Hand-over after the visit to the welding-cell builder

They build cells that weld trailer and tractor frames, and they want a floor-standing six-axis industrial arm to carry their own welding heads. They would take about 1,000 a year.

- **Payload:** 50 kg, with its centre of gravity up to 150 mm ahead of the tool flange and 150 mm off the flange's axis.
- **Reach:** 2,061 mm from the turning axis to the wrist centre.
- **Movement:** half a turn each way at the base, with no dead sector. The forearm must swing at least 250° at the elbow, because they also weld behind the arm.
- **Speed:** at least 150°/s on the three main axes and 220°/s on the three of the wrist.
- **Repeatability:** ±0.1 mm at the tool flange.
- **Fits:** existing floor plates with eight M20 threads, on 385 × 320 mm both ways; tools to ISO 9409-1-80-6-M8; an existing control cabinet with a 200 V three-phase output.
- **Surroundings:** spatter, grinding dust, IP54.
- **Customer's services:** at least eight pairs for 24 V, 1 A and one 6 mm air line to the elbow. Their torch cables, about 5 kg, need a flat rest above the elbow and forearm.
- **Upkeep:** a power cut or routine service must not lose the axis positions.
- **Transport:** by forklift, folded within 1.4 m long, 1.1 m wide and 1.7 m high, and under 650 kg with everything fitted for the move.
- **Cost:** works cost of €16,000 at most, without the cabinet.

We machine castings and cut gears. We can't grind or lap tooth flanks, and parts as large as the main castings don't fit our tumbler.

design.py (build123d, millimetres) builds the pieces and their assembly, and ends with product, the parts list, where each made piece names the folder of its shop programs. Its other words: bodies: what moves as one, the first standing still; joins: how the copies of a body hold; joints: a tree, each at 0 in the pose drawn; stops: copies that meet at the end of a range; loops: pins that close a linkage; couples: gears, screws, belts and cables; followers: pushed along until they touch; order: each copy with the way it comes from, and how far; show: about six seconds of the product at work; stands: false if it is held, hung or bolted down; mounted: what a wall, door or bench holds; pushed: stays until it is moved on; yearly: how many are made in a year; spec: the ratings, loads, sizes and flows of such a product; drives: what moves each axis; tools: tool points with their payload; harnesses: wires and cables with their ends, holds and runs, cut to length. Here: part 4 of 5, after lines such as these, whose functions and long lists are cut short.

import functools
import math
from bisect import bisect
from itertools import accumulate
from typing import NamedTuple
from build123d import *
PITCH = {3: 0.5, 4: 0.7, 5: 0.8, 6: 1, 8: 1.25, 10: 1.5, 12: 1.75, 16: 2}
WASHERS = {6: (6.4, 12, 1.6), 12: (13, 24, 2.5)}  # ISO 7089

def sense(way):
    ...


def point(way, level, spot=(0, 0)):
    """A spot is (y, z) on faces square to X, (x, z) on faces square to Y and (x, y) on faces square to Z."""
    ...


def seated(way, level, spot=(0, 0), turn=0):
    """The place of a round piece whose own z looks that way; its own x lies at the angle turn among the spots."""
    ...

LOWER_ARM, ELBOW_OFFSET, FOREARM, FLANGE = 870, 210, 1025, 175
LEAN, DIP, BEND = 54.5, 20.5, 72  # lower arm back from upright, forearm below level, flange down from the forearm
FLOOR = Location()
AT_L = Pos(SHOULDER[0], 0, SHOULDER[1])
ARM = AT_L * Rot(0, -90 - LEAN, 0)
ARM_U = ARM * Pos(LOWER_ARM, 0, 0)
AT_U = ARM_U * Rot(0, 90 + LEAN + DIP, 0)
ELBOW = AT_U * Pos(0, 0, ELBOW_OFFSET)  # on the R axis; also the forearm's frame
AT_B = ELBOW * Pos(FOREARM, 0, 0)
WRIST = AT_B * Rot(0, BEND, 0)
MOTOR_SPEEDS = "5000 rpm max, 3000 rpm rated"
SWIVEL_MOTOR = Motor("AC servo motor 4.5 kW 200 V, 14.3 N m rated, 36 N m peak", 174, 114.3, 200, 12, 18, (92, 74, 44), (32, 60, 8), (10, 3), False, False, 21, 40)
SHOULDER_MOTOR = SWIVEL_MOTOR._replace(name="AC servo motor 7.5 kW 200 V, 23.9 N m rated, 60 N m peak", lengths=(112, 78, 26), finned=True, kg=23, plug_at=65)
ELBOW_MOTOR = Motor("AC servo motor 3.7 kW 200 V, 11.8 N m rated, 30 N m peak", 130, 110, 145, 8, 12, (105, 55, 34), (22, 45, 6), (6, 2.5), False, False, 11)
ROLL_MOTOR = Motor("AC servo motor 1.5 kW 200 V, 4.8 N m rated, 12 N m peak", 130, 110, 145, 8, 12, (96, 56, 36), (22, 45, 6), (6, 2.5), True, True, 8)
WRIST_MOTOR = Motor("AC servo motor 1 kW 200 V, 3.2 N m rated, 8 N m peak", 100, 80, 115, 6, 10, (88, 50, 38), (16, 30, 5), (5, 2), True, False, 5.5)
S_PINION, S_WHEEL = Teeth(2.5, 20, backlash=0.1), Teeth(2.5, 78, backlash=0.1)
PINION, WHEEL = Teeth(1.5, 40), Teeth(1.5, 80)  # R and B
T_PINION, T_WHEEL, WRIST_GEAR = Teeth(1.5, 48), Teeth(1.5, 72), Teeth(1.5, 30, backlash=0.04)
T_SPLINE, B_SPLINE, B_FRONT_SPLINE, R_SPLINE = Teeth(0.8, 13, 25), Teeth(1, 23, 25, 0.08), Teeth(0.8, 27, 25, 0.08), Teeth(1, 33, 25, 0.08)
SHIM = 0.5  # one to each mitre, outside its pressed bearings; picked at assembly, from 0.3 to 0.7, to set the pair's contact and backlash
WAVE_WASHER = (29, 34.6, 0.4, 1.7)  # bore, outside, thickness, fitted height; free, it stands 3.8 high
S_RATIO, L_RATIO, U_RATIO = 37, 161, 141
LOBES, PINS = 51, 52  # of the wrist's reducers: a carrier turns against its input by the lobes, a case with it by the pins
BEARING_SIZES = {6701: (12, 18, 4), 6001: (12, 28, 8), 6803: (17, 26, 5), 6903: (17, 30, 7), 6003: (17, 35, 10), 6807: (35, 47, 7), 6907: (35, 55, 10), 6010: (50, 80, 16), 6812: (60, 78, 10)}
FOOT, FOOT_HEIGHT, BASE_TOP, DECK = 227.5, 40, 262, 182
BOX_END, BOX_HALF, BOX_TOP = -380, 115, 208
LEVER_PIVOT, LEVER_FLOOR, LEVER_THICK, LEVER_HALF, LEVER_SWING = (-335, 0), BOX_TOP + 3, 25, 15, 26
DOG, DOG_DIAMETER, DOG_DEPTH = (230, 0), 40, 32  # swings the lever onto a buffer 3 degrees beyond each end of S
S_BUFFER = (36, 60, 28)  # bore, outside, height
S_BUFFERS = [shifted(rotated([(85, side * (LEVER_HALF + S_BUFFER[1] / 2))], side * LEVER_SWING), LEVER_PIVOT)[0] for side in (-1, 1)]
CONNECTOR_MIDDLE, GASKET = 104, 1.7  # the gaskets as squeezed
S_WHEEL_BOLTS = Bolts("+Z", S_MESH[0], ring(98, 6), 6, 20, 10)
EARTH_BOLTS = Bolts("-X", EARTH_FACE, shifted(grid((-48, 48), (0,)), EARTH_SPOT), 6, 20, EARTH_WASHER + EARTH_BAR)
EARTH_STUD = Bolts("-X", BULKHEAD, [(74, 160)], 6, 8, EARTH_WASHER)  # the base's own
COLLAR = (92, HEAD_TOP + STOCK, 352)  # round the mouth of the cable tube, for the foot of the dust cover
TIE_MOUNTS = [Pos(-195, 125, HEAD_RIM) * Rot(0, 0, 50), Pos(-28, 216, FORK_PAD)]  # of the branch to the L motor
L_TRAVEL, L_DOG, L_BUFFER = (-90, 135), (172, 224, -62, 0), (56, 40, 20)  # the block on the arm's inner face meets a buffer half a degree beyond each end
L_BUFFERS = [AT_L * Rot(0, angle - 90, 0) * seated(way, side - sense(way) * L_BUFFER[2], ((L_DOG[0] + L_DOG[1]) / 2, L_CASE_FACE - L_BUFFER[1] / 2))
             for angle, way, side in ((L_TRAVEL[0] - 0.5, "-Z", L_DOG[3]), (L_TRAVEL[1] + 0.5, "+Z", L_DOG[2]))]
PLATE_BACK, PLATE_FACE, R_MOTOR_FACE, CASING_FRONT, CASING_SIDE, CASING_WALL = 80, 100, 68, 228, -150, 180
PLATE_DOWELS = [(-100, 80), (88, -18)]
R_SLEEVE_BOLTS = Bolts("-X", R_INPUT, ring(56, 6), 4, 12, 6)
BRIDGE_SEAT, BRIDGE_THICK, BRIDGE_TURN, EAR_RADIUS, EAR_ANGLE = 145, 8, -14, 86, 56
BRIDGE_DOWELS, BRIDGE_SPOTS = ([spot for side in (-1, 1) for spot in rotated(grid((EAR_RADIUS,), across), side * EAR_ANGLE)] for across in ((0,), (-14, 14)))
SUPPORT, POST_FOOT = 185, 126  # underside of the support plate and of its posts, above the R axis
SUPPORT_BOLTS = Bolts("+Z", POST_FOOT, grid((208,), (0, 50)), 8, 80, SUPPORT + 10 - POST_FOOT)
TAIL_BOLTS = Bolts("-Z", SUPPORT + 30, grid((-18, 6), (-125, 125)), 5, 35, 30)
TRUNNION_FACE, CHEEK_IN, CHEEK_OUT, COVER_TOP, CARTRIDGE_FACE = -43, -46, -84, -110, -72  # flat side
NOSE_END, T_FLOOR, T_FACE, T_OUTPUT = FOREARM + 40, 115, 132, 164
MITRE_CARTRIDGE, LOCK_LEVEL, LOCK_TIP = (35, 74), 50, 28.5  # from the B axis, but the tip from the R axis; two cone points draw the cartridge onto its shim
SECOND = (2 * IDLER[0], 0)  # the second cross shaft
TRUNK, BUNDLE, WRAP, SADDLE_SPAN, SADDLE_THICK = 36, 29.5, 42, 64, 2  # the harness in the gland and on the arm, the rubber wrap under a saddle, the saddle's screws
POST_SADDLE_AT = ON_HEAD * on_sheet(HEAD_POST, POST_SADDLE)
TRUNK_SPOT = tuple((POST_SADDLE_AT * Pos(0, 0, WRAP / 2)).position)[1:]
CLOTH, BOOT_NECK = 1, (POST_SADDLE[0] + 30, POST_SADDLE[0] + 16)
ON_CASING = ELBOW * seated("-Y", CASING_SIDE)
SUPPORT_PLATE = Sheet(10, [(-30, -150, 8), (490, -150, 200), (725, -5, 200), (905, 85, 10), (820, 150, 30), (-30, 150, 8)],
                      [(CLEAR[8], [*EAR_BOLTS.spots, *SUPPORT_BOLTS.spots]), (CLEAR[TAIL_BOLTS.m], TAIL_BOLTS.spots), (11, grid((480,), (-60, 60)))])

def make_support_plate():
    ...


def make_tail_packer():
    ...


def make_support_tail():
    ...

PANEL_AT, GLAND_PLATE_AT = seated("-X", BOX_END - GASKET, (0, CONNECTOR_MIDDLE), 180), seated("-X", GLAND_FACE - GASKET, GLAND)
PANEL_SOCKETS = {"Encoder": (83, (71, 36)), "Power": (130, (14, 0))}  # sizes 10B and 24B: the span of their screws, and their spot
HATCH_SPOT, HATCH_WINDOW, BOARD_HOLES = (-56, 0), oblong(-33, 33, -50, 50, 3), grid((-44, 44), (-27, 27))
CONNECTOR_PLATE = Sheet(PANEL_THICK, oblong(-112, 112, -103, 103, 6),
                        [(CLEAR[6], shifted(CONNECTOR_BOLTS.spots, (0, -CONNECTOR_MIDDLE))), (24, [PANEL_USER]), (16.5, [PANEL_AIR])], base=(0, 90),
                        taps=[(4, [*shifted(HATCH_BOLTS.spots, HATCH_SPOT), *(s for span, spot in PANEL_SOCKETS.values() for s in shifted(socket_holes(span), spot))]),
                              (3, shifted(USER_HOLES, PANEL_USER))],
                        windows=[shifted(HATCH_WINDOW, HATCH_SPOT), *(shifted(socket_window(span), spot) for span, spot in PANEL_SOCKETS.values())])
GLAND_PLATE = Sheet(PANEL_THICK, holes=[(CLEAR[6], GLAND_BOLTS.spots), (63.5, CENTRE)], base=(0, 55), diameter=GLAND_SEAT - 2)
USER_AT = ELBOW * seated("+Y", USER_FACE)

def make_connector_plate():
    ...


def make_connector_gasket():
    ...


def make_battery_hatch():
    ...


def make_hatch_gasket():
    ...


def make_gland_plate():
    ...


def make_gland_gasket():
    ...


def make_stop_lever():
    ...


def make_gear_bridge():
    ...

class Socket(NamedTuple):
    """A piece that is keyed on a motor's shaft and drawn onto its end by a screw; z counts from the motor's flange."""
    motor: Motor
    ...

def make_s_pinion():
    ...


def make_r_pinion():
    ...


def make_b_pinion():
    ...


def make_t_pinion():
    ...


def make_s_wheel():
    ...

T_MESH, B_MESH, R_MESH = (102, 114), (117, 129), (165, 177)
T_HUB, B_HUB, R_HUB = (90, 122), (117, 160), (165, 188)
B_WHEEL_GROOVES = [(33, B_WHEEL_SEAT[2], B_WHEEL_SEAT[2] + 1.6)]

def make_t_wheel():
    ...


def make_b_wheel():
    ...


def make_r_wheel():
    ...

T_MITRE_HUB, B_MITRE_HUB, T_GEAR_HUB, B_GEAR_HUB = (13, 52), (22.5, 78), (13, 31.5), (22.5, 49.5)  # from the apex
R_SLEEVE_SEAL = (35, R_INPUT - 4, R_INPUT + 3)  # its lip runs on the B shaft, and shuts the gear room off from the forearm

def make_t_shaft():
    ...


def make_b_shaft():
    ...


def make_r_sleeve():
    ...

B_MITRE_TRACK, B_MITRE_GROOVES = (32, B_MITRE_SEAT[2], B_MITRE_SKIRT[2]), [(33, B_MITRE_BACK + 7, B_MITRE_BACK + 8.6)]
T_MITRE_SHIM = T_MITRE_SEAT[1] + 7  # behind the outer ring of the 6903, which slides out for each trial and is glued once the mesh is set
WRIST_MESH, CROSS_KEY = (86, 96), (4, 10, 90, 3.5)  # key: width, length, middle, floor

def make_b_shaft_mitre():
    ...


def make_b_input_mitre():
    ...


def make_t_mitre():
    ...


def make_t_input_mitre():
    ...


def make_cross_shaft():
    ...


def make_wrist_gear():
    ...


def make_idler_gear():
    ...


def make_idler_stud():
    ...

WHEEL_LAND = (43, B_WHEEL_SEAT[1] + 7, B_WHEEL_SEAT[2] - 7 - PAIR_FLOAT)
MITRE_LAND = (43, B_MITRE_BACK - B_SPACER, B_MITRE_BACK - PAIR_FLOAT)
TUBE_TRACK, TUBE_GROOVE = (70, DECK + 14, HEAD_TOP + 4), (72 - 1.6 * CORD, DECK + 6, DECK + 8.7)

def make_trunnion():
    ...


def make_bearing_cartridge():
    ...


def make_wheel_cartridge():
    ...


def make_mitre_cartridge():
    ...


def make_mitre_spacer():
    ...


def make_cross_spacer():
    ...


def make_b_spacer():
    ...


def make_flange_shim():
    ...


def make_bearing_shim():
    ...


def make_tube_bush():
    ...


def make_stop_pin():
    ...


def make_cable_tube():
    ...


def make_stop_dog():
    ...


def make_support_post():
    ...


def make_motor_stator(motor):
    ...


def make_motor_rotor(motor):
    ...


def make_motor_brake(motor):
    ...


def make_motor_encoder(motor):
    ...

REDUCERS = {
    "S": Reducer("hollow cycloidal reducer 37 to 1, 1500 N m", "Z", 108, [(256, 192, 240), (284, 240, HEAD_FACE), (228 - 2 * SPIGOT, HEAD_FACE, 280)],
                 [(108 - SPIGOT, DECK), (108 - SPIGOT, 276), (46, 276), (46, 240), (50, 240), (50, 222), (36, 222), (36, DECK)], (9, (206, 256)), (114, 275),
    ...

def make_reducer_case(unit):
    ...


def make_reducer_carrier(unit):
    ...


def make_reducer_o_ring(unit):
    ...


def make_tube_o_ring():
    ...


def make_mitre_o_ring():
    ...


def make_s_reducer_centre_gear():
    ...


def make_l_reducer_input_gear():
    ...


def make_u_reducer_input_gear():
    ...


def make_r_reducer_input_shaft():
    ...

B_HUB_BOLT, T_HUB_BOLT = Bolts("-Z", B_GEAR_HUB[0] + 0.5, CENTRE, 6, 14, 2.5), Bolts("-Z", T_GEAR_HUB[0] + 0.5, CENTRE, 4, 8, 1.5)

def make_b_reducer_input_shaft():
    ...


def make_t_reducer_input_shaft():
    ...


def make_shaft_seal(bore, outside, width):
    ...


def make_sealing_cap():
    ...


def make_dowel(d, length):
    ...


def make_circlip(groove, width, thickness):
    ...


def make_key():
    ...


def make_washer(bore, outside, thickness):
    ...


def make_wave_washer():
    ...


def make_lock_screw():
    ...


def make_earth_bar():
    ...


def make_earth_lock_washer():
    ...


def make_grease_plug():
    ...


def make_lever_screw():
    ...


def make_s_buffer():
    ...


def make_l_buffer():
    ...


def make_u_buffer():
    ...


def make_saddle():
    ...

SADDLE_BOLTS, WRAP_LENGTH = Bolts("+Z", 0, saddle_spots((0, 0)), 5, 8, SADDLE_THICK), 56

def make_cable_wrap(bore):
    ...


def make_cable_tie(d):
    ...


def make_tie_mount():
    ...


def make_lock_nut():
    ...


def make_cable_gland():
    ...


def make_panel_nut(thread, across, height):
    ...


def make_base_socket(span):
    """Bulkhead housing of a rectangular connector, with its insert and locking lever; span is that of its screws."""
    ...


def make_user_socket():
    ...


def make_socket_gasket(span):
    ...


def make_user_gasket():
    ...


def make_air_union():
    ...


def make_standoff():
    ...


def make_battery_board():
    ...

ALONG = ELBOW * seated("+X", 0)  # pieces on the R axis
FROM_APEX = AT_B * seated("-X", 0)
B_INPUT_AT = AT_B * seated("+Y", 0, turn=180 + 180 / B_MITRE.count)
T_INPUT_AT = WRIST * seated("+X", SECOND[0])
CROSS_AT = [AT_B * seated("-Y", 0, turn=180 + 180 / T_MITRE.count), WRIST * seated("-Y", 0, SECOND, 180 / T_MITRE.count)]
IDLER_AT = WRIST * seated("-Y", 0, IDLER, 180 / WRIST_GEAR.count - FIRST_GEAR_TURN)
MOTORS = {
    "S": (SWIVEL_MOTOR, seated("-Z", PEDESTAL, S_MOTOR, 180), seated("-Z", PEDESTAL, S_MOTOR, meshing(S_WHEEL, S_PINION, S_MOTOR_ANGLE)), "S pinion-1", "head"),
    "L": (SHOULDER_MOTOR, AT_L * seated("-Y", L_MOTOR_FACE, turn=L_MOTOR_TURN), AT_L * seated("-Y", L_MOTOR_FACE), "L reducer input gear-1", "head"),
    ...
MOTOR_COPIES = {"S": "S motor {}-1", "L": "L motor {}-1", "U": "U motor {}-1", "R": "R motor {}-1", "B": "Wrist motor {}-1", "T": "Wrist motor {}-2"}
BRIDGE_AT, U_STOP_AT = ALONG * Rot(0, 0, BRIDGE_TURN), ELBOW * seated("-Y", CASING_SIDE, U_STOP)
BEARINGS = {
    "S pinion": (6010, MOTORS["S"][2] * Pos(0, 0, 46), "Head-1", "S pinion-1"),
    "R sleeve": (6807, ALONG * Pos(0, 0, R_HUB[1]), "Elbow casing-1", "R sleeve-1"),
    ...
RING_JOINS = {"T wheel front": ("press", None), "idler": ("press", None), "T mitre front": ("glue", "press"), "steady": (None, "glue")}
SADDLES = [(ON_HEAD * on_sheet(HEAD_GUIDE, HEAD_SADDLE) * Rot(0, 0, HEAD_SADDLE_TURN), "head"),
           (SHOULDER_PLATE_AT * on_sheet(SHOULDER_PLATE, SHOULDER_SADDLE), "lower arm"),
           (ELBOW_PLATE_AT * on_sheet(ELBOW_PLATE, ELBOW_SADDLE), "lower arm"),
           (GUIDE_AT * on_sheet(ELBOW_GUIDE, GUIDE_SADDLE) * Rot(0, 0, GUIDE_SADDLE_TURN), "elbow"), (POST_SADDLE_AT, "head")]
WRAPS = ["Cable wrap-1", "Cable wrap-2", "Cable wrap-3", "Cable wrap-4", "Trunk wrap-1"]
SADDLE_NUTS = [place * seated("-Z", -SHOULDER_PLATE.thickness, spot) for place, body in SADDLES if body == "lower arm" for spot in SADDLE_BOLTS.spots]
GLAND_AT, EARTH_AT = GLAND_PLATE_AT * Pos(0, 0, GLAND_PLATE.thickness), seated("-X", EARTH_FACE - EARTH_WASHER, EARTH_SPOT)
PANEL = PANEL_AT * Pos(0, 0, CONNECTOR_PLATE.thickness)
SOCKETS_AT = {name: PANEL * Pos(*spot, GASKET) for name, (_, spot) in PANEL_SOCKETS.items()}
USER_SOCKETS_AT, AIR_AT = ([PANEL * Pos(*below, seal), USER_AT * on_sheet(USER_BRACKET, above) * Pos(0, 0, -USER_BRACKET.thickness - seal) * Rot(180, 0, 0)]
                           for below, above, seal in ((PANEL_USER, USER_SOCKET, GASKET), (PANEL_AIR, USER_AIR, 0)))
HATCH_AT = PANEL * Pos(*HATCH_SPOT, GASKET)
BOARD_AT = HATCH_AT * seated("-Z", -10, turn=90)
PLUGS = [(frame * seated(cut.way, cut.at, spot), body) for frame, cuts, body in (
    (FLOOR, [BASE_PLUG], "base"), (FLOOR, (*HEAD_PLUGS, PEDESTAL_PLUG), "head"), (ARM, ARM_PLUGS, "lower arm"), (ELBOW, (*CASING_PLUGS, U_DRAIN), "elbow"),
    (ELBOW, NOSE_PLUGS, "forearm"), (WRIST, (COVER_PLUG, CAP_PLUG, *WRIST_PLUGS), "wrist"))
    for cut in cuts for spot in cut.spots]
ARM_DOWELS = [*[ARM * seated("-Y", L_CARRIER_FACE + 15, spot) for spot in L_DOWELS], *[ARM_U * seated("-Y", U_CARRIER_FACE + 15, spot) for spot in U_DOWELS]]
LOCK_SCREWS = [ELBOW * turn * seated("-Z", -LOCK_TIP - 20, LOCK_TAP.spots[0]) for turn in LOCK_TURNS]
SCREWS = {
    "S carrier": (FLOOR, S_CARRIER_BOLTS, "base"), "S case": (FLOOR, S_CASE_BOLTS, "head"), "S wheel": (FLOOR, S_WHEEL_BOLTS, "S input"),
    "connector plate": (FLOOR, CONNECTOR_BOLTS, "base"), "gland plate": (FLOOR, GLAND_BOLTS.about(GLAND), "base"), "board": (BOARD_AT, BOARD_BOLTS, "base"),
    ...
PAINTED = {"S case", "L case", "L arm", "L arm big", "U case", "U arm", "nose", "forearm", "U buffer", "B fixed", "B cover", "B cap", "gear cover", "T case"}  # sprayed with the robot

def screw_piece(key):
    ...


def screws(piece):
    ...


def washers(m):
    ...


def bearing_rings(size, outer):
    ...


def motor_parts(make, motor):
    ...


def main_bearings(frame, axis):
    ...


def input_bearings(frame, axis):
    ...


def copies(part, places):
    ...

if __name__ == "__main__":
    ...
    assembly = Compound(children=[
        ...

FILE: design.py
        PANEL_AT * make_connector_plate(),  # Connector plate-1
        PANEL_AT * Pos(0, 0, -GASKET) * make_connector_gasket(),  # Connector gasket-1
        HATCH_AT * make_battery_hatch(),  # Battery hatch-1
        HATCH_AT * Pos(0, 0, -GASKET) * make_hatch_gasket(),  # Hatch gasket-1
        GLAND_PLATE_AT * make_gland_plate(),  # Gland plate-1
        GLAND_PLATE_AT * Pos(0, 0, -GASKET) * make_gland_gasket(),  # Gland gasket-1
        BOARD_AT * make_battery_board(),  # Battery board-1
        Pos(*LEVER_PIVOT, LEVER_FLOOR) * make_stop_lever(),  # Stop lever-1
        Pos(*DOG) * make_stop_dog(),  # Stop dog-1
        U_STOP_AT * make_stop_pin(),  # Stop pin-1
        ELBOW * Pos(0, 0, SUPPORT) * make_support_plate(),  # Support plate-1
        ELBOW * Pos(0, 0, SUPPORT + SUPPORT_PLATE.thickness) * make_tail_packer(),  # Tail packer-1
        ELBOW * Pos(0, 0, TAIL_BOLTS.face) * make_support_tail(),  # Support tail-1
        *copies(make_support_post(), [ELBOW * Pos(*spot, POST_FOOT) for spot in SUPPORT_BOLTS.spots]),  # Support post
        make_cable_tube(),  # Cable tube-1
        *copies(make_tube_bush(), [seated("-Z", DECK - 5), seated("+Z", TUBE_TRACK[2])]),  # Tube bush
        make_s_wheel(),  # S wheel-1
        MOTORS["S"][2] * make_s_pinion(),  # S pinion-1
        MOTORS["R"][2] * make_r_pinion(),  # R pinion-1
        MOTORS["B"][2] * make_b_pinion(),  # B pinion-1
        MOTORS["T"][2] * make_t_pinion(),  # T pinion-1
        ALONG * make_r_wheel(),  # R wheel-1
        ALONG * make_b_wheel(),  # B wheel-1
        ALONG * make_t_wheel(),  # T wheel-1
        ALONG * make_r_sleeve(),  # R sleeve-1
        ALONG * make_b_shaft(),  # B shaft-1
        ALONG * make_t_shaft(),  # T shaft-1
        BRIDGE_AT * Pos(0, 0, BRIDGE_SEAT - BRIDGE_THICK) * make_gear_bridge(),  # Gear bridge-1
        BRIDGE_AT * make_wheel_cartridge(),  # Wheel cartridge-1
        FROM_APEX * make_mitre_cartridge(),  # Mitre cartridge-1
        FROM_APEX * make_mitre_spacer(),  # Mitre spacer-1
        *copies(make_cross_spacer(), CROSS_AT),  # Cross spacer
        *copies(make_b_spacer(), [FROM_APEX * Pos(0, 0, MITRE_LAND[1]), ALONG * Pos(0, 0, WHEEL_LAND[1])]),  # B spacer
        *copies(make_flange_shim(), [AT_B * seated("-Y", TRUNNION_FACE), WRIST * seated("-Y", CARTRIDGE_FACE, SECOND)]),  # Flange shim
        FROM_APEX * Pos(0, 0, T_MITRE_SHIM) * make_bearing_shim(),  # Bearing shim-1
        FROM_APEX * make_b_shaft_mitre(),  # B shaft mitre-1
        B_INPUT_AT * make_b_input_mitre(),  # B input mitre-1
        FROM_APEX * make_t_mitre(),  # T mitre-1
        T_INPUT_AT * make_t_input_mitre(),  # T input mitre-1
        *copies(make_cross_shaft(), CROSS_AT),  # Cross shaft
        *copies(make_wrist_gear(), CROSS_AT),  # Wrist gear
        IDLER_AT * make_idler_gear(),  # Idler gear-1
        IDLER_AT * make_idler_stud(),  # Idler stud-1
        AT_B * make_trunnion(),  # Trunnion-1
        WRIST * Pos(SECOND[0], 0, 0) * make_bearing_cartridge(),  # Bearing cartridge-1
        *motor_parts(make_motor_stator, SWIVEL_MOTOR),  # S motor stator
        *motor_parts(make_motor_rotor, SWIVEL_MOTOR),  # S motor rotor
        *motor_parts(make_motor_brake, SWIVEL_MOTOR),  # S motor brake
        *motor_parts(make_motor_encoder, SWIVEL_MOTOR),  # S motor encoder
        *motor_parts(make_motor_stator, SHOULDER_MOTOR),  # L motor stator
        *motor_parts(make_motor_rotor, SHOULDER_MOTOR),  # L motor rotor
        *motor_parts(make_motor_brake, SHOULDER_MOTOR),  # L motor brake
        *motor_parts(make_motor_encoder, SHOULDER_MOTOR),  # L motor encoder
        *motor_parts(make_motor_stator, ELBOW_MOTOR),  # U motor stator
        *motor_parts(make_motor_rotor, ELBOW_MOTOR),  # U motor rotor
        *motor_parts(make_motor_brake, ELBOW_MOTOR),  # U motor brake
        *motor_parts(make_motor_encoder, ELBOW_MOTOR),  # U motor encoder
        *motor_parts(make_motor_stator, ROLL_MOTOR),  # R motor stator
        *motor_parts(make_motor_rotor, ROLL_MOTOR),  # R motor rotor
        *motor_parts(make_motor_brake, ROLL_MOTOR),  # R motor brake
        *motor_parts(make_motor_encoder, ROLL_MOTOR),  # R motor encoder
        *motor_parts(make_motor_stator, WRIST_MOTOR),  # Wrist motor stator
        *motor_parts(make_motor_rotor, WRIST_MOTOR),  # Wrist motor rotor
        *motor_parts(make_motor_brake, WRIST_MOTOR),  # Wrist motor brake
        *motor_parts(make_motor_encoder, WRIST_MOTOR),  # Wrist motor encoder
        FLOOR * make_reducer_case(REDUCERS["S"]),  # S reducer case-1
        FLOOR * make_reducer_carrier(REDUCERS["S"]),  # S reducer carrier-1
        FLOOR * make_reducer_o_ring(REDUCERS["S"]),  # S reducer O-ring-1
        *main_bearings(FLOOR, "S"),  # S main bearing
        AT_L * make_reducer_case(REDUCERS["L"]),  # L reducer case-1
        ARM * make_reducer_carrier(REDUCERS["L"]),  # L reducer carrier-1
        AT_L * make_reducer_o_ring(REDUCERS["L"]),  # L reducer O-ring-1
        *main_bearings(AT_L, "L"),  # L main bearing
        AT_U * make_reducer_case(REDUCERS["U"]),  # U reducer case-1
        ARM_U * make_reducer_carrier(REDUCERS["U"]),  # U reducer carrier-1
        AT_U * make_reducer_o_ring(REDUCERS["U"]),  # U reducer O-ring-1
        *main_bearings(AT_U, "U"),  # U main bearing
        ELBOW * make_reducer_case(REDUCERS["R"]),  # R reducer case-1
        ELBOW * make_reducer_carrier(REDUCERS["R"]),  # R reducer carrier-1
        ELBOW * make_reducer_o_ring(REDUCERS["R"]),  # R reducer O-ring-1
        *main_bearings(ELBOW, "R"),  # R main bearing
        WRIST * make_reducer_case(REDUCERS["B"]),  # B reducer case-1
        AT_B * make_reducer_carrier(REDUCERS["B"]),  # B reducer carrier-1
        WRIST * make_reducer_o_ring(REDUCERS["B"]),  # B reducer O-ring-1
        *main_bearings(WRIST, "B"),  # B main bearing
        WRIST * make_reducer_case(REDUCERS["T"]),  # T reducer case-1
        WRIST * make_reducer_carrier(REDUCERS["T"]),  # T reducer carrier-1
        WRIST * make_reducer_o_ring(REDUCERS["T"]),  # T reducer O-ring-1
        *main_bearings(WRIST, "T"),  # T main bearing
        make_s_reducer_centre_gear(),  # S reducer centre gear-1
        MOTORS["L"][2] * make_l_reducer_input_gear(),  # L reducer input gear-1
        MOTORS["U"][2] * make_u_reducer_input_gear(),  # U reducer input gear-1
        ELBOW * make_r_reducer_input_shaft(),  # R reducer input shaft-1
        B_INPUT_AT * make_b_reducer_input_shaft(),  # B reducer input shaft-1
        T_INPUT_AT * make_t_reducer_input_shaft(),  # T reducer input shaft-1
        *input_bearings(ELBOW, "R"),  # R input bearing
        *input_bearings(AT_B, "B"),  # B input bearing
        *input_bearings(WRIST, "T"),  # T input bearing
        *bearing_rings(6701, True),  # Bearing 6701 outer ring
        *bearing_rings(6701, False),  # Bearing 6701 inner ring
        *bearing_rings(6903, True),  # Bearing 6903 outer ring
        *bearing_rings(6903, False),  # Bearing 6903 inner ring
        *bearing_rings(6003, True),  # Bearing 6003 outer ring
        *bearing_rings(6003, False),  # Bearing 6003 inner ring
        *bearing_rings(6907, True),  # Bearing 6907 outer ring
        *bearing_rings(6907, False),  # Bearing 6907 inner ring
        *bearing_rings(6803, True),  # Bearing 6803 outer ring
        *bearing_rings(6803, False),  # Bearing 6803 inner ring
        *bearing_rings(6001, True),  # Bearing 6001 outer ring
        *bearing_rings(6001, False),  # Bearing 6001 inner ring
        *bearing_rings(6807, True),  # Bearing 6807 outer ring
        *bearing_rings(6807, False),  # Bearing 6807 inner ring
        *bearing_rings(6812, True),  # Bearing 6812 outer ring
        *bearing_rings(6812, False),  # Bearing 6812 inner ring
        *bearing_rings(6010, True),  # Bearing 6010 outer ring
        *bearing_rings(6010, False),  # Bearing 6010 inner ring
        seated("-Z", 329) * make_shaft_seal(70, 90, 10),  # Tube seal-1
        make_tube_o_ring(),  # Tube O-ring-1
        AT_B * seated("-Y", CHEEK_OUT + 32) * make_shaft_seal(60, 72, 8),  # Trunnion seal-1
        ALONG * Pos(0, 0, NOSE_END) * make_sealing_cap(),  # Sealing cap-1
        ALONG * seated("-Z", R_SLEEVE_SEAL[2]) * make_shaft_seal(25, 35, 7),  # Sleeve seal-1
        FROM_APEX * seated("-Z", MITRE_CARTRIDGE[1]) * make_shaft_seal(32, 47, 7),  # Mitre seal-1
        FROM_APEX * make_mitre_o_ring(),  # Mitre O-ring-1
        *copies(make_circlip(33, 3.9, 1.5), [ALONG * Pos(0, 0, R_HUB[0] - 1.5), ALONG * Pos(0, 0, B_WHEEL_GROOVES[0][1]), FROM_APEX * Pos(0, 0, B_MITRE_GROOVES[0][1])]),  # Circlip 35
        *copies(make_circlip(11.5, 1.8, 1), [place * Pos(0, 0, WRIST_MESH[1]) for place in CROSS_AT]),  # Circlip 12
        *copies(make_key(), [place * seated("+X", CROSS_KEY[3], (0, CROSS_KEY[2]), 90) for place in CROSS_AT]),  # Key
        B_INPUT_AT * seated("-Z", B_GEAR_HUB[0]) * make_washer(6.4, 30, 2),  # B hub washer-1
        T_INPUT_AT * seated("-Z", T_GEAR_HUB[0]) * make_washer(4.3, 14, 1),  # Hub washer-1
        IDLER_AT * Pos(0, 0, WRIST_MESH[0] + 8) * make_washer(5.3, 15, 1.2),  # Stud washer-1
        T_INPUT_AT * Pos(0, 0, T_GEAR_HUB[1]) * make_washer(12.1, 18, SHIM),  # Shim 12-1
        B_INPUT_AT * Pos(0, 0, B_GEAR_HUB[1]) * make_washer(25.1, 35, SHIM),  # Shim 25-1
        FROM_APEX * Pos(0, 0, MITRE_CARTRIDGE[1]) * make_washer(50.1, 61.9, SHIM),  # Shim 50-1
        ALONG * Pos(0, 0, T_HUB[0] - WAVE_WASHER[3]) * make_wave_washer(),  # Wave washer-1
        *copies(make_lock_screw(), LOCK_SCREWS),  # Set screw
        *copies(make_dowel(6, 16), [BRIDGE_AT * Pos(*spot, BRIDGE_SEAT - 7) for spot in BRIDGE_DOWELS]),  # Bridge dowel
        *copies(make_dowel(8, 24), ARM_DOWELS),  # Arm dowel
        *copies(make_dowel(8, 20), [ELBOW * seated("+X", PLATE_FACE - 10, spot) for spot in PLATE_DOWELS]),  # Plate dowel
        Pos(*LEVER_PIVOT, LEVER_FLOOR) * make_lever_screw(),  # Lever screw-1
        *copies(make_s_buffer(), [Pos(*spot, BOX_TOP) for spot in S_BUFFERS]),  # S buffer
        *copies(make_l_buffer(), L_BUFFERS),  # L buffer
        U_STOP_AT * make_u_buffer(),  # U buffer-1
        *copies(make_grease_plug(), [place for place, _ in PLUGS]),  # Grease plug
        *copies(make_saddle(), [place for place, _ in SADDLES]),  # Saddle
        *copies(make_cable_wrap(BUNDLE), [place * Pos(0, 0, WRAP / 2) for place, _ in SADDLES[:-1]]),  # Cable wrap
        POST_SADDLE_AT * Pos(0, 0, WRAP / 2) * make_cable_wrap(TRUNK),  # Trunk wrap-1
        seated("+Z", sum(COLLAR[1:]) / 2, turn=-90) * make_cable_tie(COLLAR[0] + 1.6 * CLOTH),  # Foot tie-1
        seated("+X", sum(BOOT_NECK) / 2, TRUNK_SPOT, 135) * make_cable_tie(WRAP + 1.6 * CLOTH),  # Neck tie-1
        *copies(make_tie_mount(), TIE_MOUNTS),  # Tie mount
        *copies(make_lock_nut(), SADDLE_NUTS),  # Lock nut
        GLAND_AT * make_cable_gland(),  # Cable gland-1
        GLAND_AT * seated("-Z", -GLAND_PLATE.thickness) * make_panel_nut(63, 70, 6),  # Gland nut-1
        SOCKETS_AT["Encoder"] * make_base_socket(PANEL_SOCKETS["Encoder"][0]),  # Encoder socket-1
        SOCKETS_AT["Power"] * make_base_socket(PANEL_SOCKETS["Power"][0]),  # Power socket-1
        *copies(make_user_socket(), USER_SOCKETS_AT),  # User socket
        SOCKETS_AT["Encoder"] * make_socket_gasket(PANEL_SOCKETS["Encoder"][0]),  # Encoder gasket-1
        SOCKETS_AT["Power"] * make_socket_gasket(PANEL_SOCKETS["Power"][0]),  # Power gasket-1
        *copies(make_user_gasket(), USER_SOCKETS_AT),  # User gasket
        *copies(make_air_union(), AIR_AT),  # Air union
        *copies(make_panel_nut(16, 19, 5), [place * seated("-Z", -CONNECTOR_PLATE.thickness) for place in AIR_AT]),  # Air union nut
        EARTH_AT * make_earth_bar(),  # Earth bar-1
        *copies(make_earth_lock_washer(), [seated("-X", bolts.face, spot) for bolts in (EARTH_BOLTS, EARTH_STUD) for spot in bolts.spots]),  # Earth lock washer
        *copies(make_standoff(), [BOARD_AT * Pos(*spot, -10) for spot in BOARD_HOLES]),  # Standoff
        *washers(6),  # Washer M6
        *washers(12),  # Washer M12
        *screws("Blue screw M4x8"),  # Blue screw M4x8
        *screws("Blue screw M5x20"),  # Blue screw M5x20
        *screws("Blue screw M5x25"),  # Blue screw M5x25
        *screws("Blue screw M6x20"),  # Blue screw M6x20
        *screws("Blue screw M6x40"),  # Blue screw M6x40
        *screws("Blue screw M6x55"),  # Blue screw M6x55
        *screws("Blue screw M8x30"),  # Blue screw M8x30
        *screws("Blue screw M8x40"),  # Blue screw M8x40
        *screws("Blue screw M10x40"),  # Blue screw M10x40
        *screws("Blue screw M10x45"),  # Blue screw M10x45
        *screws("Blue screw M10x50"),  # Blue screw M10x50
        *screws("Blue screw M10x70"),  # Blue screw M10x70
        *screws("Blue screw M16x40"),  # Blue screw M16x40
        *screws("Screw M3x6"),  # Screw M3x6
        *screws("Screw M3x8"),  # Screw M3x8
        *screws("Screw M4x8"),  # Screw M4x8
        *screws("Screw M4x10"),  # Screw M4x10
        *screws("Screw M4x12"),  # Screw M4x12
        *screws("Screw M4x40"),  # Screw M4x40
        *screws("Screw M5x8"),  # Screw M5x8
        *screws("Screw M5x12"),  # Screw M5x12
        *screws("Screw M5x16"),  # Screw M5x16
        *screws("Screw M5x30"),  # Screw M5x30
        *screws("Screw M5x35"),  # Screw M5x35
        *screws("Screw M6x8"),  # Screw M6x8
        *screws("Screw M6x12"),  # Screw M6x12
        *screws("Screw M6x14"),  # Screw M6x14
        *screws("Screw M6x16"),  # Screw M6x16
        *screws("Screw M6x20"),  # Screw M6x20
        *screws("Screw M6x25"),  # Screw M6x25
        *screws("Screw M6x50"),  # Screw M6x50
        *screws("Screw M8x25"),  # Screw M8x25
        *screws("Screw M8x30"),  # Screw M8x30
        *screws("Screw M8x80"),  # Screw M8x80
        *screws("Screw M10x35"),  # Screw M10x35
        *screws("Screw M12x35"),  # Screw M12x35
        *screws("Screw M12x45"),  # Screw M12x45
    ])


# ---- Pieces

BLUE, BLACK, YELLOW = "#1668d2 paint", "#1b1b1d paint", "#dcc00c paint"
IRON, CAST_ALLOY, BAR_ALLOY, SHEET_ALLOY = "ductile iron", "aluminium A356", "aluminium 6061-T6", "aluminium 5052-H32"
GEAR_STEEL, SHAFT_STEEL, PLAIN_STEEL, SHEET_STEEL = "case-hardening steel 16MnCr5", "alloy steel 42CrMo4", "steel C45", "structural steel S355"
MADE = [
    (IRON, BLUE, ["Base", "Head", "Lower arm"]),
    (CAST_ALLOY, BLUE, ["Elbow casing", "Motor plate", "Elbow nose", "Forearm", "Wrist housing", "Gear cover"]),
    (BAR_ALLOY, BLUE, ["Round cover", "Round cap"]),
    (BAR_ALLOY, BLACK, ["Support post"]),
    (SHEET_ALLOY, BLACK, ["Support plate", "Tail packer", "Rear guide"]),
    (PLAIN_STEEL, "blackened steel", ["Rear post"]),
    ("mild steel S235", YELLOW, ["Right fork bracket", "Left fork bracket"]),
    (SHEET_STEEL, BLACK, ["Shoulder plate", "Elbow plate", "Head guide", "Head post", "Elbow guide", "Top guide", "User bracket", "Support tail"]),
    (SHEET_STEEL, BLUE, ["Connector plate", "Battery hatch"]),
    (SHEET_STEEL, "zinc steel", ["Gland plate"]),
    (SHEET_STEEL, "bright steel", ["Gear bridge"]),
    ("wear steel 450 HB", "zinc steel", ["Stop lever"]),
    ("stainless steel 304", "stainless steel", ["Zero pointer", "Roll pointer"]),
    ("stainless spring steel 301", "stainless steel", ["Flange shim", "Bearing shim"]),
    (GEAR_STEEL, "ground steel", ["B shaft mitre", "B input mitre", "T mitre", "T input mitre", "Cross shaft"]),
    (SHAFT_STEEL, "ground steel", ["S wheel", "S pinion", "R pinion", "B pinion", "T pinion", "R wheel", "B wheel", "T wheel", "Wrist gear", "Idler gear"]),
    (SHAFT_STEEL, "bright steel", ["R sleeve", "B shaft", "T shaft", "Stop dog"]),
    (SHAFT_STEEL, BLUE, ["Stop pin"]),
    (PLAIN_STEEL, "bright steel", ["Cable tube", "Idler stud", "Trunnion", "Bearing cartridge", "Wheel cartridge", "Mitre cartridge", "Mitre spacer", "Cross spacer", "B spacer"]),
    (PLAIN_STEEL, "yellow zinc steel", ["Tool flange"]),
    ("acetal (POM)", "black plastic", ["Tube bush"]),
    ("fabric", "grey fabric", ["Dust cover"]),
    ("rubber NBR", "black rubber", ["Connector gasket", "Hatch gasket", "Gland gasket"]),
    ("FR4", "green plastic", ["Battery board"]),
]


def thread(male, d, pitch, start, end):
    return {"male": male, "d": d, "pitch": pitch, "from": list(start), "to": list(end)}

def tapped(cuts):
    return [thread(False, c.d, c.pitch or PITCH[c.d], point(c.way, c.at, spot), point(c.way, c.at - sense(c.way) * c.depth, spot)) for c in cuts if c.kind == "tap" for spot in c.spots]


def bought(name, material, finish, grams, threads=(), **more):
    return {"bought": name, "material": material, "finish": finish, "grams": round(grams, 1), **({"threads": threads} if threads else {}), **more}


pieces = {name: {"folder": name.lower().replace(" ", "_"), "material": material, "finish": finish} for material, finish, names in MADE for name in names}
pieces |= {screw_piece(key): {"bought": f"ISO4762 M{bolts.m}x{bolts.length}", "finish": BLUE if key in PAINTED else "blackened steel" if bolts.length > 12 else "zinc steel"}
           for key, (_, bolts, _) in SCREWS.items()}
for axis, (motor, *_) in MOTORS.items():
    for part, share, threads in (("stator", 0.53, []), ("rotor", 0.22, tapped(Socket(motor, []).screw.threads())), ("brake", 0.22, []), ("encoder", 0.03, [])):
        pieces[MOTOR_COPIES[axis].format(part)[:-2]] = bought(f"{motor.name}, {MOTOR_SPEEDS}, with oil seal, 24 V brake and absolute encoder", "steel",
                                                              "bright steel" if threads else BLACK, 1000 * share * motor.kg, threads)
INPUTS = {"S": ("S reducer centre gear", S_WHEEL_BOLTS.threads(13)), "L": ("L reducer input gear", []), "U": ("U reducer input gear", []),
          "R": ("R reducer input shaft", R_SLEEVE_BOLTS.threads(9)), "B": ("B reducer input shaft", B_HUB_BOLT.threads()), "T": ("T reducer input shaft", T_HUB_BOLT.threads())}
for axis, unit in REDUCERS.items():
    parts = ((f"{axis} reducer case", unit.case_cuts), (f"{axis} reducer carrier", unit.carrier_cuts), INPUTS[axis], (f"{axis} main bearing", []))
    for (name, cuts), kg in zip(parts, unit.kg):
        pieces[name] = bought(unit.name, "alloy steel", BLUE if name.endswith("case") else "grey steel", 1000 * kg, tapped(cuts))
    pieces[f"{axis} reducer O-ring"] = bought(unit.name, "rubber NBR", "black rubber", unit.seal[0] / 40)
    if unit.journals[2]:
        pieces[f"{axis} input bearing"] = bought(unit.name, "bearing steel", "ground steel", 1.6 * unit.journals[0])
for size, grams in ((6803, 0), (6903, 0), (6001, 0), (6003, 0), (6701, 3.1), (6807, 29), (6907, 74), (6812, 104), (6010, 260)):
    for part, share in (("outer", 0.7), ("inner", 0.3)):
        name = "deep groove ball bearing {}, {} x {} x {}".format(size, *BEARING_SIZES[size]) + ", two lip seals, greased for life" * (size in (6701, 6010))
        pieces[f"Bearing {size} {part} ring"] = bought(name, "bearing steel", "ground steel", share * grams) if grams else {"bought": f"BEARING {size}"}
AIR_UNION = "push-in bulkhead union M16x1, 6 mm tube, 10 bar"
pieces |= {
    "Tube seal": bought("rotary shaft seal 70 x 90 x 10, type A, nbr", "rubber NBR", "black rubber", 50),
    "Trunnion seal": bought("rotary shaft seal 60 x 72 x 8, type A, nbr", "rubber NBR", "black rubber", 22),
    "Sleeve seal": bought("rotary shaft seal 25 x 35 x 7, type A, nbr", "rubber NBR", "black rubber", 6),
    "Mitre seal": bought("rotary shaft seal 32 x 47 x 7, type A, nbr", "rubber NBR", "black rubber", 12),
    "Tube O-ring": bought("O-ring 68.8 x 2, nbr", "rubber NBR", "black rubber", 0.9),
    "Mitre O-ring": bought("O-ring 25 x 2, nbr", "rubber NBR", "black rubber", 0.3),
    "Sealing cap": bought("rubber-covered steel sealing cap 62 x 8, nbr", "rubber NBR", BLUE, 30),  # it and the shaft seals have steel inside the rubber
    "Circlip 35": bought("shaft circlip DIN 471 35 x 1.5, groove 33 x 1.6", "spring steel", "blackened steel", 4, flexible=True),
    "Circlip 12": bought("shaft circlip DIN 471 12 x 1, groove 11.5 x 1.1", "spring steel", "blackened steel", 0.5, flexible=True),
    "Key": bought("parallel key DIN6885 A 4 x 4 x 10, steel C45", PLAIN_STEEL, "bright steel", 1.2),
    "Hub washer": bought("large washer 4.3 x 14 x 1", "steel", "zinc steel", 1.1),
    "Stud washer": bought("large washer 5.3 x 15 x 1.2, hardened", "steel", "blackened steel", 1.5),
    "B hub washer": bought("large washer 6.4 x 30 x 2", "steel", "zinc steel", 10.6),
    **{f"Shim {bore}": bought(f"shim ring DIN 988 {bore} x {outside} x {SHIM}", "spring steel", "bright steel", grams) for bore, outside, grams in ((12, 18, 0.5), (25, 35, 1.8), (50, 62, 4.1))},
    "Wave washer": bought("wave spring washer for a bearing seat of 35, 34.6 x 29 x 0.4, 3.8 high when free, 60 N at 1.7", "spring steel", "bright steel", 0.9, flexible=True),
    "Set screw": bought("set screw with cone point M8 x 20, ISO 4027, 45H", "steel", BLUE, 6, [thread(True, 8, 1.25, (0, 0, 0), (0, 0, -17))]),
    **{f"Washer M{m}": {"bought": f"ISO7089 M{m}", "finish": "yellow zinc steel"} for m in WASHERS},
    "Bridge dowel": {"bought": "ISO2338 6x16"}, "Post stud": {"bought": "ISO4026 M8x20"},
    "Arm dowel": {"bought": "ISO2338 8x24"}, "Plate dowel": {"bought": "ISO2338 8x20"}, "Lock nut": {"bought": "ISO7040 M5", "finish": "zinc steel"},
    "Lever screw": bought("shoulder screw 16 x 16, M12, ISO 7379, 12.9", "steel", "zinc steel", 78, [thread(True, 12, 1.75, (0, 0, 0), (0, 0, -18))]),
    "S buffer": bought("urethane buffer sleeve {} x {} x {}, 95 Shore A".format(*S_BUFFER), "rubber", BLUE, 58),
    "L buffer": bought("urethane stop pad {} x {} x {} on a steel back plate, two holes, 95 Shore A".format(*L_BUFFER), "rubber", "black rubber", 115),  # the plate is not drawn apart
    "U buffer": bought("urethane buffer sleeve 26 x 34 x 14.5, 95 Shore A", "rubber", BLUE, 6.5),
    "Grease plug": bought("screw plug DIN906 M10x1, taper thread", "steel", BLUE, 3.5, [thread(True, 10, 1, (0, 0, 0), (0, 0, -7))]),
    "Saddle": bought("pipe saddle clamp 42, ribbed, two holes", "steel", "zinc steel", 75),
    **{name: bought(f"slit rubber clamp liner {bore} x {WRAP} x {WRAP_LENGTH}", "rubber NBR", "black rubber", grams) for name, bore, grams in (("Cable wrap", BUNDLE, 44), ("Trunk wrap", TRUNK, 23))},
    **{name: bought(f"cable tie 4.8 x {length}, heat-stabilised nylon", "PA6", "#e6e2c0 plastic", length / 150, flexible=True) for name, length in (("Foot tie", 370), ("Neck tie", 200))},
    "Tie mount": bought("screw-on cable tie mount for M4, for ties to 7.6, heat-stabilised nylon", "PA6", "#e6e2c0 plastic", 1.8),
    "Cable gland": bought("cable gland M63x1.5 with sealing ring, for 34 to 45, IP68", "brass", "nickel", 420, [thread(True, 63, 1.5, (0, 0, 0), (0, 0, -15))]),
    "Gland nut": bought("panel nut M63x1.5", "brass", "nickel", 57, [thread(False, 63, 1.5, (0, 0, 0), (0, 0, 6))]),
    "Encoder socket": bought("heavy-duty bulkhead connector size 10B, IP65, 42 crimp contacts of 10 A, 250 V", "aluminium", "grey aluminium", 190),
    "Power socket": bought("heavy-duty bulkhead connector size 24B, IP65, modular: 6 contacts of 70 A, 4 of 40 A, 24 of 16 A, earthed frame, 400 V", "aluminium", "grey aluminium", 380),
    "User socket": bought("circular flange socket M23, IP67, 19 pins, 60 V", "zinc", "nickel", 55),
    **{f"{name} gasket": bought(f"flange gasket for {size}, 2 thick, nbr", "rubber NBR", "black rubber", grams)
       for name, size, grams in (("Encoder", "housing size 10B", 4), ("Power", "housing size 24B", 5), ("User", "a square flange of 34", 1.6))},
    "Air union": bought(AIR_UNION, "brass", "nickel", 38, [thread(True, 16, 1, (0, 0, 0), (0, 0, -18))]),
    "Air union nut": bought("panel nut M16x1", "brass", "nickel", 5, [thread(False, 16, 1, (0, 0, 0), (0, 0, 5))]),
    "Earth bar": bought("earth bar 12 x 12 x 110, seven screw terminals to 16 mm2", "brass", "brass", 110),
    "Earth lock washer": bought("toothed lock washer 6.4 x 11 x 0.7, for the earth stud and the earth bar", "spring steel", "zinc steel", 0.3),
    "Standoff": bought("hexagon standoff M3 x 10, male-female, brass", "brass", "brass", 2, [thread(True, 3, 0.5, (0, 0, 0), (0, 0, -4)), thread(False, 3, 0.5, (0, 0, 10), (0, 0, 4))]),
}


# ---- Order of assembly; each step also says which body a copy belongs to

body_of = {}


def at(place, x=0, y=0, z=0):
    return [round(v, 3) for v in (place * Pos(x, y, z)).position]


def toward(place, way="+Z"):
    return [round(v, 6) for v in (place * Pos(point(way, sense(way)))).position - place.position]


def put_together(bodies, place=None, way="+Z", travel=80):
    body_of.update({name: body for name, body in bodies.items() if name[0] != "@"})
    return {"put": list(bodies), **({"from": toward(place, way), "travel": travel} if place else {})}


def put(body, names, place=None, way="+Z", travel=80):
    return put_together(dict.fromkeys(names.split(", "), body), place, way, travel)


def built_aside(name, steps, place=None, way="+Z", travel=200):
    return [{"group": name, "steps": steps}, put(None, "@" + name, place, way, travel)]


def screw_names(key):
    before = sum(len(SCREWS[k][1].spots) for k in list(SCREWS)[:list(SCREWS).index(key)] if screw_piece(k) == screw_piece(key))
    return [f"{screw_piece(key)}-{before + k + 1}" for k in range(len(SCREWS[key][1].spots))]


def screw_in(key, some=slice(None)):
    frame, bolts, body = SCREWS[key]
    return put(body, ", ".join(screw_names(key)[some]), frame, bolts.way, bolts.length + bolts.sink + 2)


def screw_on_washers(key):
    frame, bolts, body = SCREWS[key]
    before = sum(len(b.spots) for _, b, _ in list(SCREWS.values())[:list(SCREWS).index(key)] if b.washer and b.m == bolts.m)
    return [put(body, ", ".join(f"Washer M{bolts.m}-{before + k + 1}" for k in range(len(bolts.spots))), frame, bolts.way, 10), screw_in(key)]


def ring_names(key):
    size = BEARINGS[key][0]
    number = [k for k in BEARINGS if BEARINGS[k][0] == size].index(key) + 1
    return [f"Bearing {size} {part} ring-{number}" for part in ("outer", "inner")]


def fit_bearing(key, way="+Z", travel=80):
    return {"put": ring_names(key), "from": toward(BEARINGS[key][1], way), "travel": travel}


def reducer_copies(axis, case, carrier, drive=None):
    rings = {f"{axis} main bearing-{k + 1}": case for k in range(len(REDUCERS[axis].bearings[1]))}
    rings |= {f"{axis} input bearing-{k + 1}": drive for k in range(len(REDUCERS[axis].journals[2]))}
    return {f"{axis} reducer case-1": case, f"{axis} reducer carrier-1": carrier, f"{axis} reducer O-ring-1": carrier if axis == "R" else case, **rings,
            **({INPUTS[axis][0] + "-1": drive} if drive else {})}


def fit_motor(axis):
    _, place, _, gear, body = MOTORS[axis]
    parts = {MOTOR_COPIES[axis].format(part): f"{axis} rotor" if part == "rotor" else body for part in ("stator", "rotor", "brake", "encoder")}
    steps = [put_together(parts), put(f"{axis} rotor", gear, place)]
    if axis == "S":
        steps = [put("S rotor", gear), fit_bearing("S pinion", "-Z"), put_together(parts, place, "-Z")]
    return [*built_aside(f"{axis} motor", [*steps, screw_in(f"{axis} shaft")], place, "-Z", 260), screw_in(f"{axis} motor")]


def fit_cross_shaft(number, housing, body):
    place, shaft = CROSS_AT[number - 1], f"cross shaft {number}"
    return built_aside(shaft, [put(shaft, f"Cross shaft-{number}"), fit_bearing(f"cross {number} in"), put(shaft, f"Cross spacer-{number}", place), put(body, housing, place),
                               fit_bearing(f"cross {number} out"), put(shaft, f"Key-{number}", place, "+X", 40), put(body, f"Flange shim-{number}", place, "-Z")], place)


def fit_gear(number, body):
    return [put(body, f"Wrist gear-{number}", CROSS_AT[number - 1]), put(f"cross shaft {number}", f"Circlip 12-{number}", CROSS_AT[number - 1])]


def fit_saddle(number):
    place, body = SADDLES[number - 1]
    under = {"path": [[length * v for v in toward(place, way)] for way, length in (("-Z", 8), ("+Y", 150))]}
    nuts = [put(body, f"Lock nut-{2 * number - 3}, Lock nut-{2 * number - 2}") | under] if body == "lower arm" else []
    return [put(body, WRAPS[number - 1], place, travel=50), put(body, f"Saddle-{number}", place, travel=50), screw_in(f"saddle {number}"), *nuts]


def fit_user_sockets(number, body):
    return [*(put(body, f"User {part}-{number}", USER_SOCKETS_AT[number - 1]) for part in ("gasket", "socket")), screw_in(f"user socket {number}"),
            put(body, f"Air union-{number}", AIR_AT[number - 1]), put(body, f"Air union nut-{number}", AIR_AT[number - 1], "-Z")]


order = [
    *built_aside("base", [
        put("base", "Base-1"), put("base", "S buffer-1, S buffer-2", FLOOR),
        *built_aside("tube", [put("base", "Cable tube-1"), put("base", "Tube bush-1", FLOOR, "-Z"), put("base", "Tube bush-2", FLOOR)], FLOOR), put("base", "Tube O-ring-1", FLOOR, travel=170),
        put_together(reducer_copies("S", "head", "base", "S input"), FLOOR, travel=200), screw_in("S carrier")]),
    put("S input", "S wheel-1", FLOOR), screw_in("S wheel"), put("stop lever", "Stop lever-1", FLOOR), put("base", "Lever screw-1", FLOOR),
    *built_aside("head", [put("head", "Head-1"), put("head", "Tube seal-1, Stop dog-1", FLOOR, "-Z", 100)], FLOOR), screw_in("S case"),
    *[step for k, place in enumerate(L_BUFFERS, 1) for step in (put("head", f"L buffer-{k}", place), screw_in(f"L buffer {k}"))], *fit_motor("S"),
    put_together(reducer_copies("L", "head", "lower arm"), FLOOR, "-Y", 300), screw_in("L case"), *fit_motor("L"),
    put("head", "Dust cover-1") | {"path": [[0, 0, 14], [-250, -80, 0]]}, put("head", "Foot tie-1") | {"in_place": "tied"},
    put("head", "Head post-1", FLOOR, "-X", 200), *screw_on_washers("post"),
    *[step for k, place in enumerate(TIE_MOUNTS, 1) for step in (put("head", f"Tie mount-{k}", place, travel=30), screw_in(f"tie mount {k}"))],
    put("lower arm", "Arm dowel-1, Arm dowel-2", FLOOR, "-Y"), put("lower arm", "Lower arm-1", FLOOR, "-Y", 300), screw_in("L arm"), screw_in("L arm big"),
    *built_aside("elbow", [
        put("elbow", "Elbow casing-1"), put_together(reducer_copies("U", "elbow", "lower arm"), ELBOW, "-Y", 150), screw_in("U case"), *fit_motor("U"),
        put("lower arm", "Arm dowel-3, Arm dowel-4", FLOOR, "-Y"),
        *built_aside("nose", [
            put("elbow", "Elbow nose-1"), put_together(reducer_copies("R", "forearm", "elbow", "R input"), ALONG), screw_in("R fixed"),
            *built_aside("sleeve", [put("R input", "R sleeve-1"), put("R input", "Sleeve seal-1", ALONG), fit_bearing("R sleeve", "-Z")], ALONG, "-Z", 130), screw_in("R sleeve"),
            put("elbow", "Roll pointer-1", ELBOW, "+Y"), screw_in("roll pointer")], ALONG), screw_in("nose"),
        put("R input", "R wheel-1", ALONG, "-Z", 120), put("R input", "Circlip 35-1", ALONG, "-Z", 120),
        put("elbow", "Plate dowel-1, Plate dowel-2, Bridge dowel-1, Bridge dowel-2", ALONG, "-Z")], ELBOW, "+Y"),
    screw_in("U arm"),
    *built_aside("forearm", [
        put("forearm", "Forearm-1"), put("forearm", "Shim 50-1", ALONG, travel=130),
        *built_aside("mitres", [
            put("B shaft", "B shaft mitre-1"), put("B shaft", "Mitre O-ring-1", FROM_APEX),
            fit_bearing("B mitre front"), put("B shaft", "B spacer-1", FROM_APEX), put("forearm", "Mitre cartridge-1", FROM_APEX),
            fit_bearing("B mitre back"), put("B shaft", "Circlip 35-3", FROM_APEX), put("forearm", "Mitre seal-1", FROM_APEX), put("B shaft", "Bearing shim-1", ALONG),
            *built_aside("T mitre", [put("T shaft", "T mitre-1"), fit_bearing("T mitre front"),
                                     put("T shaft", "Mitre spacer-1", FROM_APEX), fit_bearing("T mitre back")], ALONG)], ALONG),
        *[put("forearm", f"Set screw-{k}", place, travel=30) for k, place in enumerate(LOCK_SCREWS, 1)], put("forearm", "Sealing cap-1", ALONG),
        *built_aside("wrist housing", [put("wrist", "Wrist housing-1"), put("wrist", "Trunnion seal-1", WRIST, "-Y")], WRIST, "+X"),
        *built_aside("B reducer", [put_together(reducer_copies("B", "wrist", "forearm", "B input")), put("B input", "Shim 25-1", B_INPUT_AT, "-Z"),
                                   put("B input", "B input mitre-1", B_INPUT_AT, "-Z"), put("B input", "B hub washer-1", B_INPUT_AT, "-Z"), screw_in("B hub")], B_INPUT_AT),
        screw_in("B through"), screw_in("B fixed"),
        put("wrist", "Round cover-1", WRIST, "+Y"), screw_in("B cover"), put("wrist", "Round cap-1", WRIST, "+Y"), screw_in("B cap"),
        *fit_cross_shaft(1, "Trunnion-1", "forearm"), screw_in("trunnion"), fit_bearing("cheek", "-Z"),
        *fit_cross_shaft(2, "Bearing cartridge-1", "wrist"), screw_in("cartridge"), put("wrist", "Idler stud-1", IDLER_AT),
        *fit_gear(1, "wrist gear"), *fit_gear(2, "cross shaft 2"),
        *built_aside("idler", [put("idler", "Idler gear-1"), fit_bearing("idler", "-Z")], IDLER_AT), put("wrist", "Stud washer-1", IDLER_AT), screw_in("stud"),
        put("wrist", "Gear cover-1", WRIST, "-Y"), screw_in("gear cover"),
        *built_aside("T reducer", [put_together(reducer_copies("T", "wrist", "flange", "T input")), put("T input", "Shim 12-1", T_INPUT_AT, "-Z"),
                                   put("T input", "T input mitre-1", T_INPUT_AT, "-Z"), put("T input", "Hub washer-1", T_INPUT_AT, "-Z"), screw_in("T hub")], T_INPUT_AT), screw_in("T case"),
        put("flange", "Tool flange-1", WRIST, "+X"), screw_in("flange"), put("wrist", "Zero pointer-1", WRIST, "-Y"), screw_in("pointer")], ALONG),
    *[screw_in("forearm", slice(k, k + 4)) for k in (0, 8, 4, 12)],
    put("B shaft", "B shaft-1", ALONG, "-Z", 1000), *built_aside("T shaft", [put("T shaft", "T shaft-1"), fit_bearing("steady", "-Z", 300)], ALONG, "-Z", 1000),
    *built_aside("B wheel", [
        put("B wheel", "B wheel-1"), fit_bearing("T wheel front", "-Z"), fit_bearing("B wheel back"), put("B wheel", "B spacer-2", ALONG),
        *built_aside("bridge", [put("elbow", "Gear bridge-1"), put("elbow", "Wheel cartridge-1", ALONG), screw_in("wheel cartridge")], ALONG),
        fit_bearing("B wheel front"), put("B wheel", "Circlip 35-2", ALONG)], ALONG, "-Z"), screw_in("bridge"),
    *built_aside("T wheel", [put("T wheel", "T wheel-1"), fit_bearing("T wheel back", "-Z")], ALONG, "-Z"),
    *built_aside("motor plate", [put("elbow", "Motor plate-1"), put("elbow", "Wave washer-1", ALONG)], ALONG, "-Z", 250), screw_in("motor plate"),
    put("elbow", "Post stud-1, Post stud-2", ALONG, "-Z", 20), put("elbow", "Rear post-1, Rear post-2", ALONG, "-Z", 20), *fit_motor("R"), *fit_motor("B"), *fit_motor("T"),
    *[put(body, f"Grease plug-{k + 1}", place, travel=20) for k, (place, body) in enumerate(PLUGS)],
    put("elbow", "Stop pin-1", ON_CASING), screw_in("U buffer"), put("elbow", "U buffer-1", ON_CASING),
    put("head", "Head guide-1", FLOOR, "-Y", 200), *screw_on_washers("head guide"),
    put("lower arm", "Shoulder plate-1", ARM, "-Y"), *screw_on_washers("shoulder plate"), put("lower arm", "Elbow plate-1", ARM, "-Y"), *screw_on_washers("elbow plate"),
    put("elbow", "Elbow guide-1", ON_CASING, travel=200), *screw_on_washers("elbow guide"), put("elbow", "Top guide-1", ON_CASING), *screw_on_washers("top guide"),
    put("elbow", "Rear guide-1", ALONG, "-Z"), *screw_on_washers("rear guide"),
    put("base", "Earth lock washer-1, Earth lock washer-2, Earth lock washer-3", EARTH_AT, travel=220), screw_in("earth stud"),
    put("base", "Earth bar-1", EARTH_AT, travel=220), screw_in("earth"),
    *built_aside("user bracket", [put("elbow", "User bracket-1"), *fit_user_sockets(2, "elbow")], USER_AT), screw_in("user bracket"),
    *built_aside("gland plate", [put("base", "Gland plate-1"), put("base", "Cable gland-1", GLAND_AT), put("base", "Gland nut-1", GLAND_AT, "-Z"), put("base", "Gland gasket-1", GLAND_AT, "-Z")],
                 GLAND_AT, travel=260), screw_in("gland plate"),
    *[step for k in range(len(SADDLES)) for step in fit_saddle(k + 1)], put("head", "Neck tie-1") | {"in_place": "tied"},
    *built_aside("connector plate", [
        put("base", "Connector plate-1"), put("base", "Connector gasket-1", BOARD_AT), put("base", "Encoder gasket-1, Power gasket-1", PANEL),
        put("base", "Encoder socket-1, Power socket-1", PANEL), screw_in("Encoder socket"), screw_in("Power socket"), *fit_user_sockets(1, "base")], PANEL), screw_in("connector plate"),
    *built_aside("hatch", [put("base", "Battery hatch-1"), put("base", "Hatch gasket-1", BOARD_AT), put("base", "Standoff-1, Standoff-2, Standoff-3, Standoff-4", BOARD_AT),
                           put("base", "Battery board-1", BOARD_AT), screw_in("board")], PANEL), screw_in("hatch"),
    put("elbow", "Support post-1, Support post-2", ELBOW),
    *built_aside("support", [put("elbow", "Support plate-1"), put("elbow", "Tail packer-1", ELBOW), put("elbow", "Support tail-1", ELBOW), screw_in("tail")], ELBOW),
    screw_in("ear"), screw_in("support"),
    put("head", "Right fork bracket-1", FLOOR, "-Y", 150), *screw_on_washers("right fork"), put("head", "Left fork bracket-1", FLOOR, "+Y", 150), *screw_on_washers("left fork"),
]
RING_SEATS = [seat for key, row in BEARINGS.items() for seat in zip(ring_names(key), row[2:], RING_JOINS.get(key, (None, "press")))]
body_of |= {name: body_of[host] for name, host, _ in RING_SEATS}
PRESSED = [("Tube seal-1", "Head-1"), ("Stop dog-1", "Head-1"), ("Trunnion seal-1", "Wrist housing-1"), ("Sealing cap-1", "Forearm-1"), ("Sleeve seal-1", "R sleeve-1"),
           ("Mitre seal-1", "Mitre cartridge-1"), *[(f"Arm dowel-{k}", f"{axis} reducer carrier-1") for k, axis in enumerate("LLUU", 1)],
           *[(f"{name}-{k}", host) for name, host in (("Plate dowel", "Elbow casing-1"), ("Bridge dowel", "Elbow casing-1"), ("Tube bush", "Cable tube-1"), ("S buffer", "Base-1")) for k in (1, 2)]]


# ---- Joints and gear trains

def hinge(name, on, moves, place, way="+Z", travel=None, now=0):
    """travel is the axis's whole range, and now is where it stands as drawn. The folded arm must open before L and U have room for all of theirs."""
    opened = {"UL": LEAN, "LU": LEAN + DIP + 90}
    return {"name": name, "type": "hinge", "on": on, "moves": moves, "at": at(place), "axis": toward(place, way), **({"range": [end - now for end in travel]} if travel else {}),
            **({"after": {axis: opened.get(name + axis, 0) for axis in MOTORS if axis != name}} if name in MOTORS else {})}


def spindle(name, on, place):
    return hinge(name, on, name, place)


def geared(follows, drive, ratio, follower, driver, **more):
    return {"follows": follows, "drive": drive, "ratio": ratio, "between": [follower, driver], **more}


joints = [
    hinge("S", "base", "head", Pos(0, 0, 230), "+Z", (-180, 180)), hinge("L", "head", "lower arm", AT_L * Pos(0, -86, 0), "+Y", L_TRAVEL, -LEAN),
    hinge("U", "lower arm", "elbow", AT_U * Pos(0, -112, 0), "-Y", (-80, 206), -LEAN - DIP), hinge("R", "elbow", "forearm", ALONG * Pos(0, 0, 340), "+Z", (-360, 360), 180),
    hinge("B", "forearm", "wrist", AT_B, "+Y", (-125, 125), BEND), hinge("T", "wrist", "flange", WRIST * Pos(146, 0, 0), "+X", (-360, 360)),
    hinge("stop lever", "base", "stop lever", Pos(*LEVER_PIVOT, LEVER_FLOOR + 7), "+Z", (-LEVER_SWING, LEVER_SWING)),
    *[spindle(f"{axis} rotor", row[4], row[2]) for axis, row in MOTORS.items()],
    spindle("S input", "head", Pos(0, 0, 250)), spindle("R input", "elbow", ALONG * Pos(0, 0, R_HUB[1])), spindle("B input", "forearm", B_INPUT_AT), spindle("T input", "wrist", T_INPUT_AT),
    spindle("B shaft", "forearm", ALONG * Pos(0, 0, FOREARM)), spindle("T shaft", "forearm", ALONG * Pos(0, 0, FOREARM)),
    spindle("B wheel", "elbow", ALONG * Pos(0, 0, B_MESH[1])), spindle("T wheel", "elbow", ALONG * Pos(0, 0, T_MESH[0])),
    spindle("cross shaft 1", "forearm", CROSS_AT[0]), spindle("wrist gear", "wrist", CROSS_AT[0] * Pos(0, 0, CROSS_KEY[2])), spindle("idler", "wrist", IDLER_AT), spindle("cross shaft 2", "wrist", CROSS_AT[1]),
]
couples = [
    geared("S input", "S", -S_RATIO, "S reducer centre gear-1", "S reducer carrier-1", unit=True),
    geared("S rotor", "S input", S_WHEEL.count / S_PINION.count, "S pinion-1", "S wheel-1"),
    geared("L rotor", "L", -L_RATIO, "L reducer input gear-1", "L reducer carrier-1", unit=True),
    geared("U rotor", "U", -U_RATIO, "U reducer input gear-1", "U reducer carrier-1", unit=True),
    geared("R input", "R", PINS, "R reducer input shaft-1", "R reducer case-1", unit=True),
    geared("R rotor", "R input", -WHEEL.count / PINION.count, "R pinion-1", "R wheel-1"),
    geared("B input", "B", PINS, "B reducer input shaft-1", "B reducer case-1", unit=True),
    geared("B shaft", "B input", 1, "B shaft mitre-1", "B input mitre-1"),
    geared("B rotor", "B wheel", -WHEEL.count / PINION.count, "B pinion-1", "B wheel-1"),
    geared("T input", "T", -LOBES, "T reducer input shaft-1", "T reducer carrier-1", unit=True),
    geared("cross shaft 2", "T input", -1, "Cross shaft-2", "T input mitre-1"),
    geared("idler", "cross shaft 2", -1, "Idler gear-1", "Wrist gear-2"),
    geared("wrist gear", "idler", -1, "Wrist gear-1", "Idler gear-1"),
    geared("T shaft", "cross shaft 1", 1, "T mitre-1", "Cross shaft-1"),
    geared("T rotor", "T wheel", -T_WHEEL.count / T_PINION.count, "T pinion-1", "T wheel-1"),
]
# Where a train passes an axis, a spline or key hands the drive on; so R also turns the B and T motors, and B the T motor.
loops = [{"between": pair, "at": at(place, radius, 0, along), "axis": toward(place)} for pair, place, radius, along in (
    (["wrist gear", "cross shaft 1"], CROSS_AT[0], CROSS_KEY[3] + 3, CROSS_KEY[2]),
    (["T wheel", "T shaft"], ALONG, T_SPLINE.minor + 1, T_MESH[0]), (["B wheel", "B shaft"], ALONG, B_SPLINE.minor + 1, B_MESH[1]))]
# N m rated and peak, within what motor and reducer bear, and degrees a second; the wrist's allowed loads are 216, 216 and 147 N m
RATINGS = {"S": (1500, 3750, 180), "L": (3000, 7500, 178), "U": (1300, 3200, 178), "R": (340, 650, 250), "B": (230, 520, 250), "T": (160, 320, 360)}
drives = [{"joint": axis, "by": [MOTOR_COPIES[axis].format(part) for part in ("stator", "rotor")], "rated": rated, "peak": peak, "speed": speed, "brake": True,
           **({"with": "R"} if axis in "BT" else {})} for axis, (rated, peak, speed) in RATINGS.items()]  # the T motor turns with B as well as with R
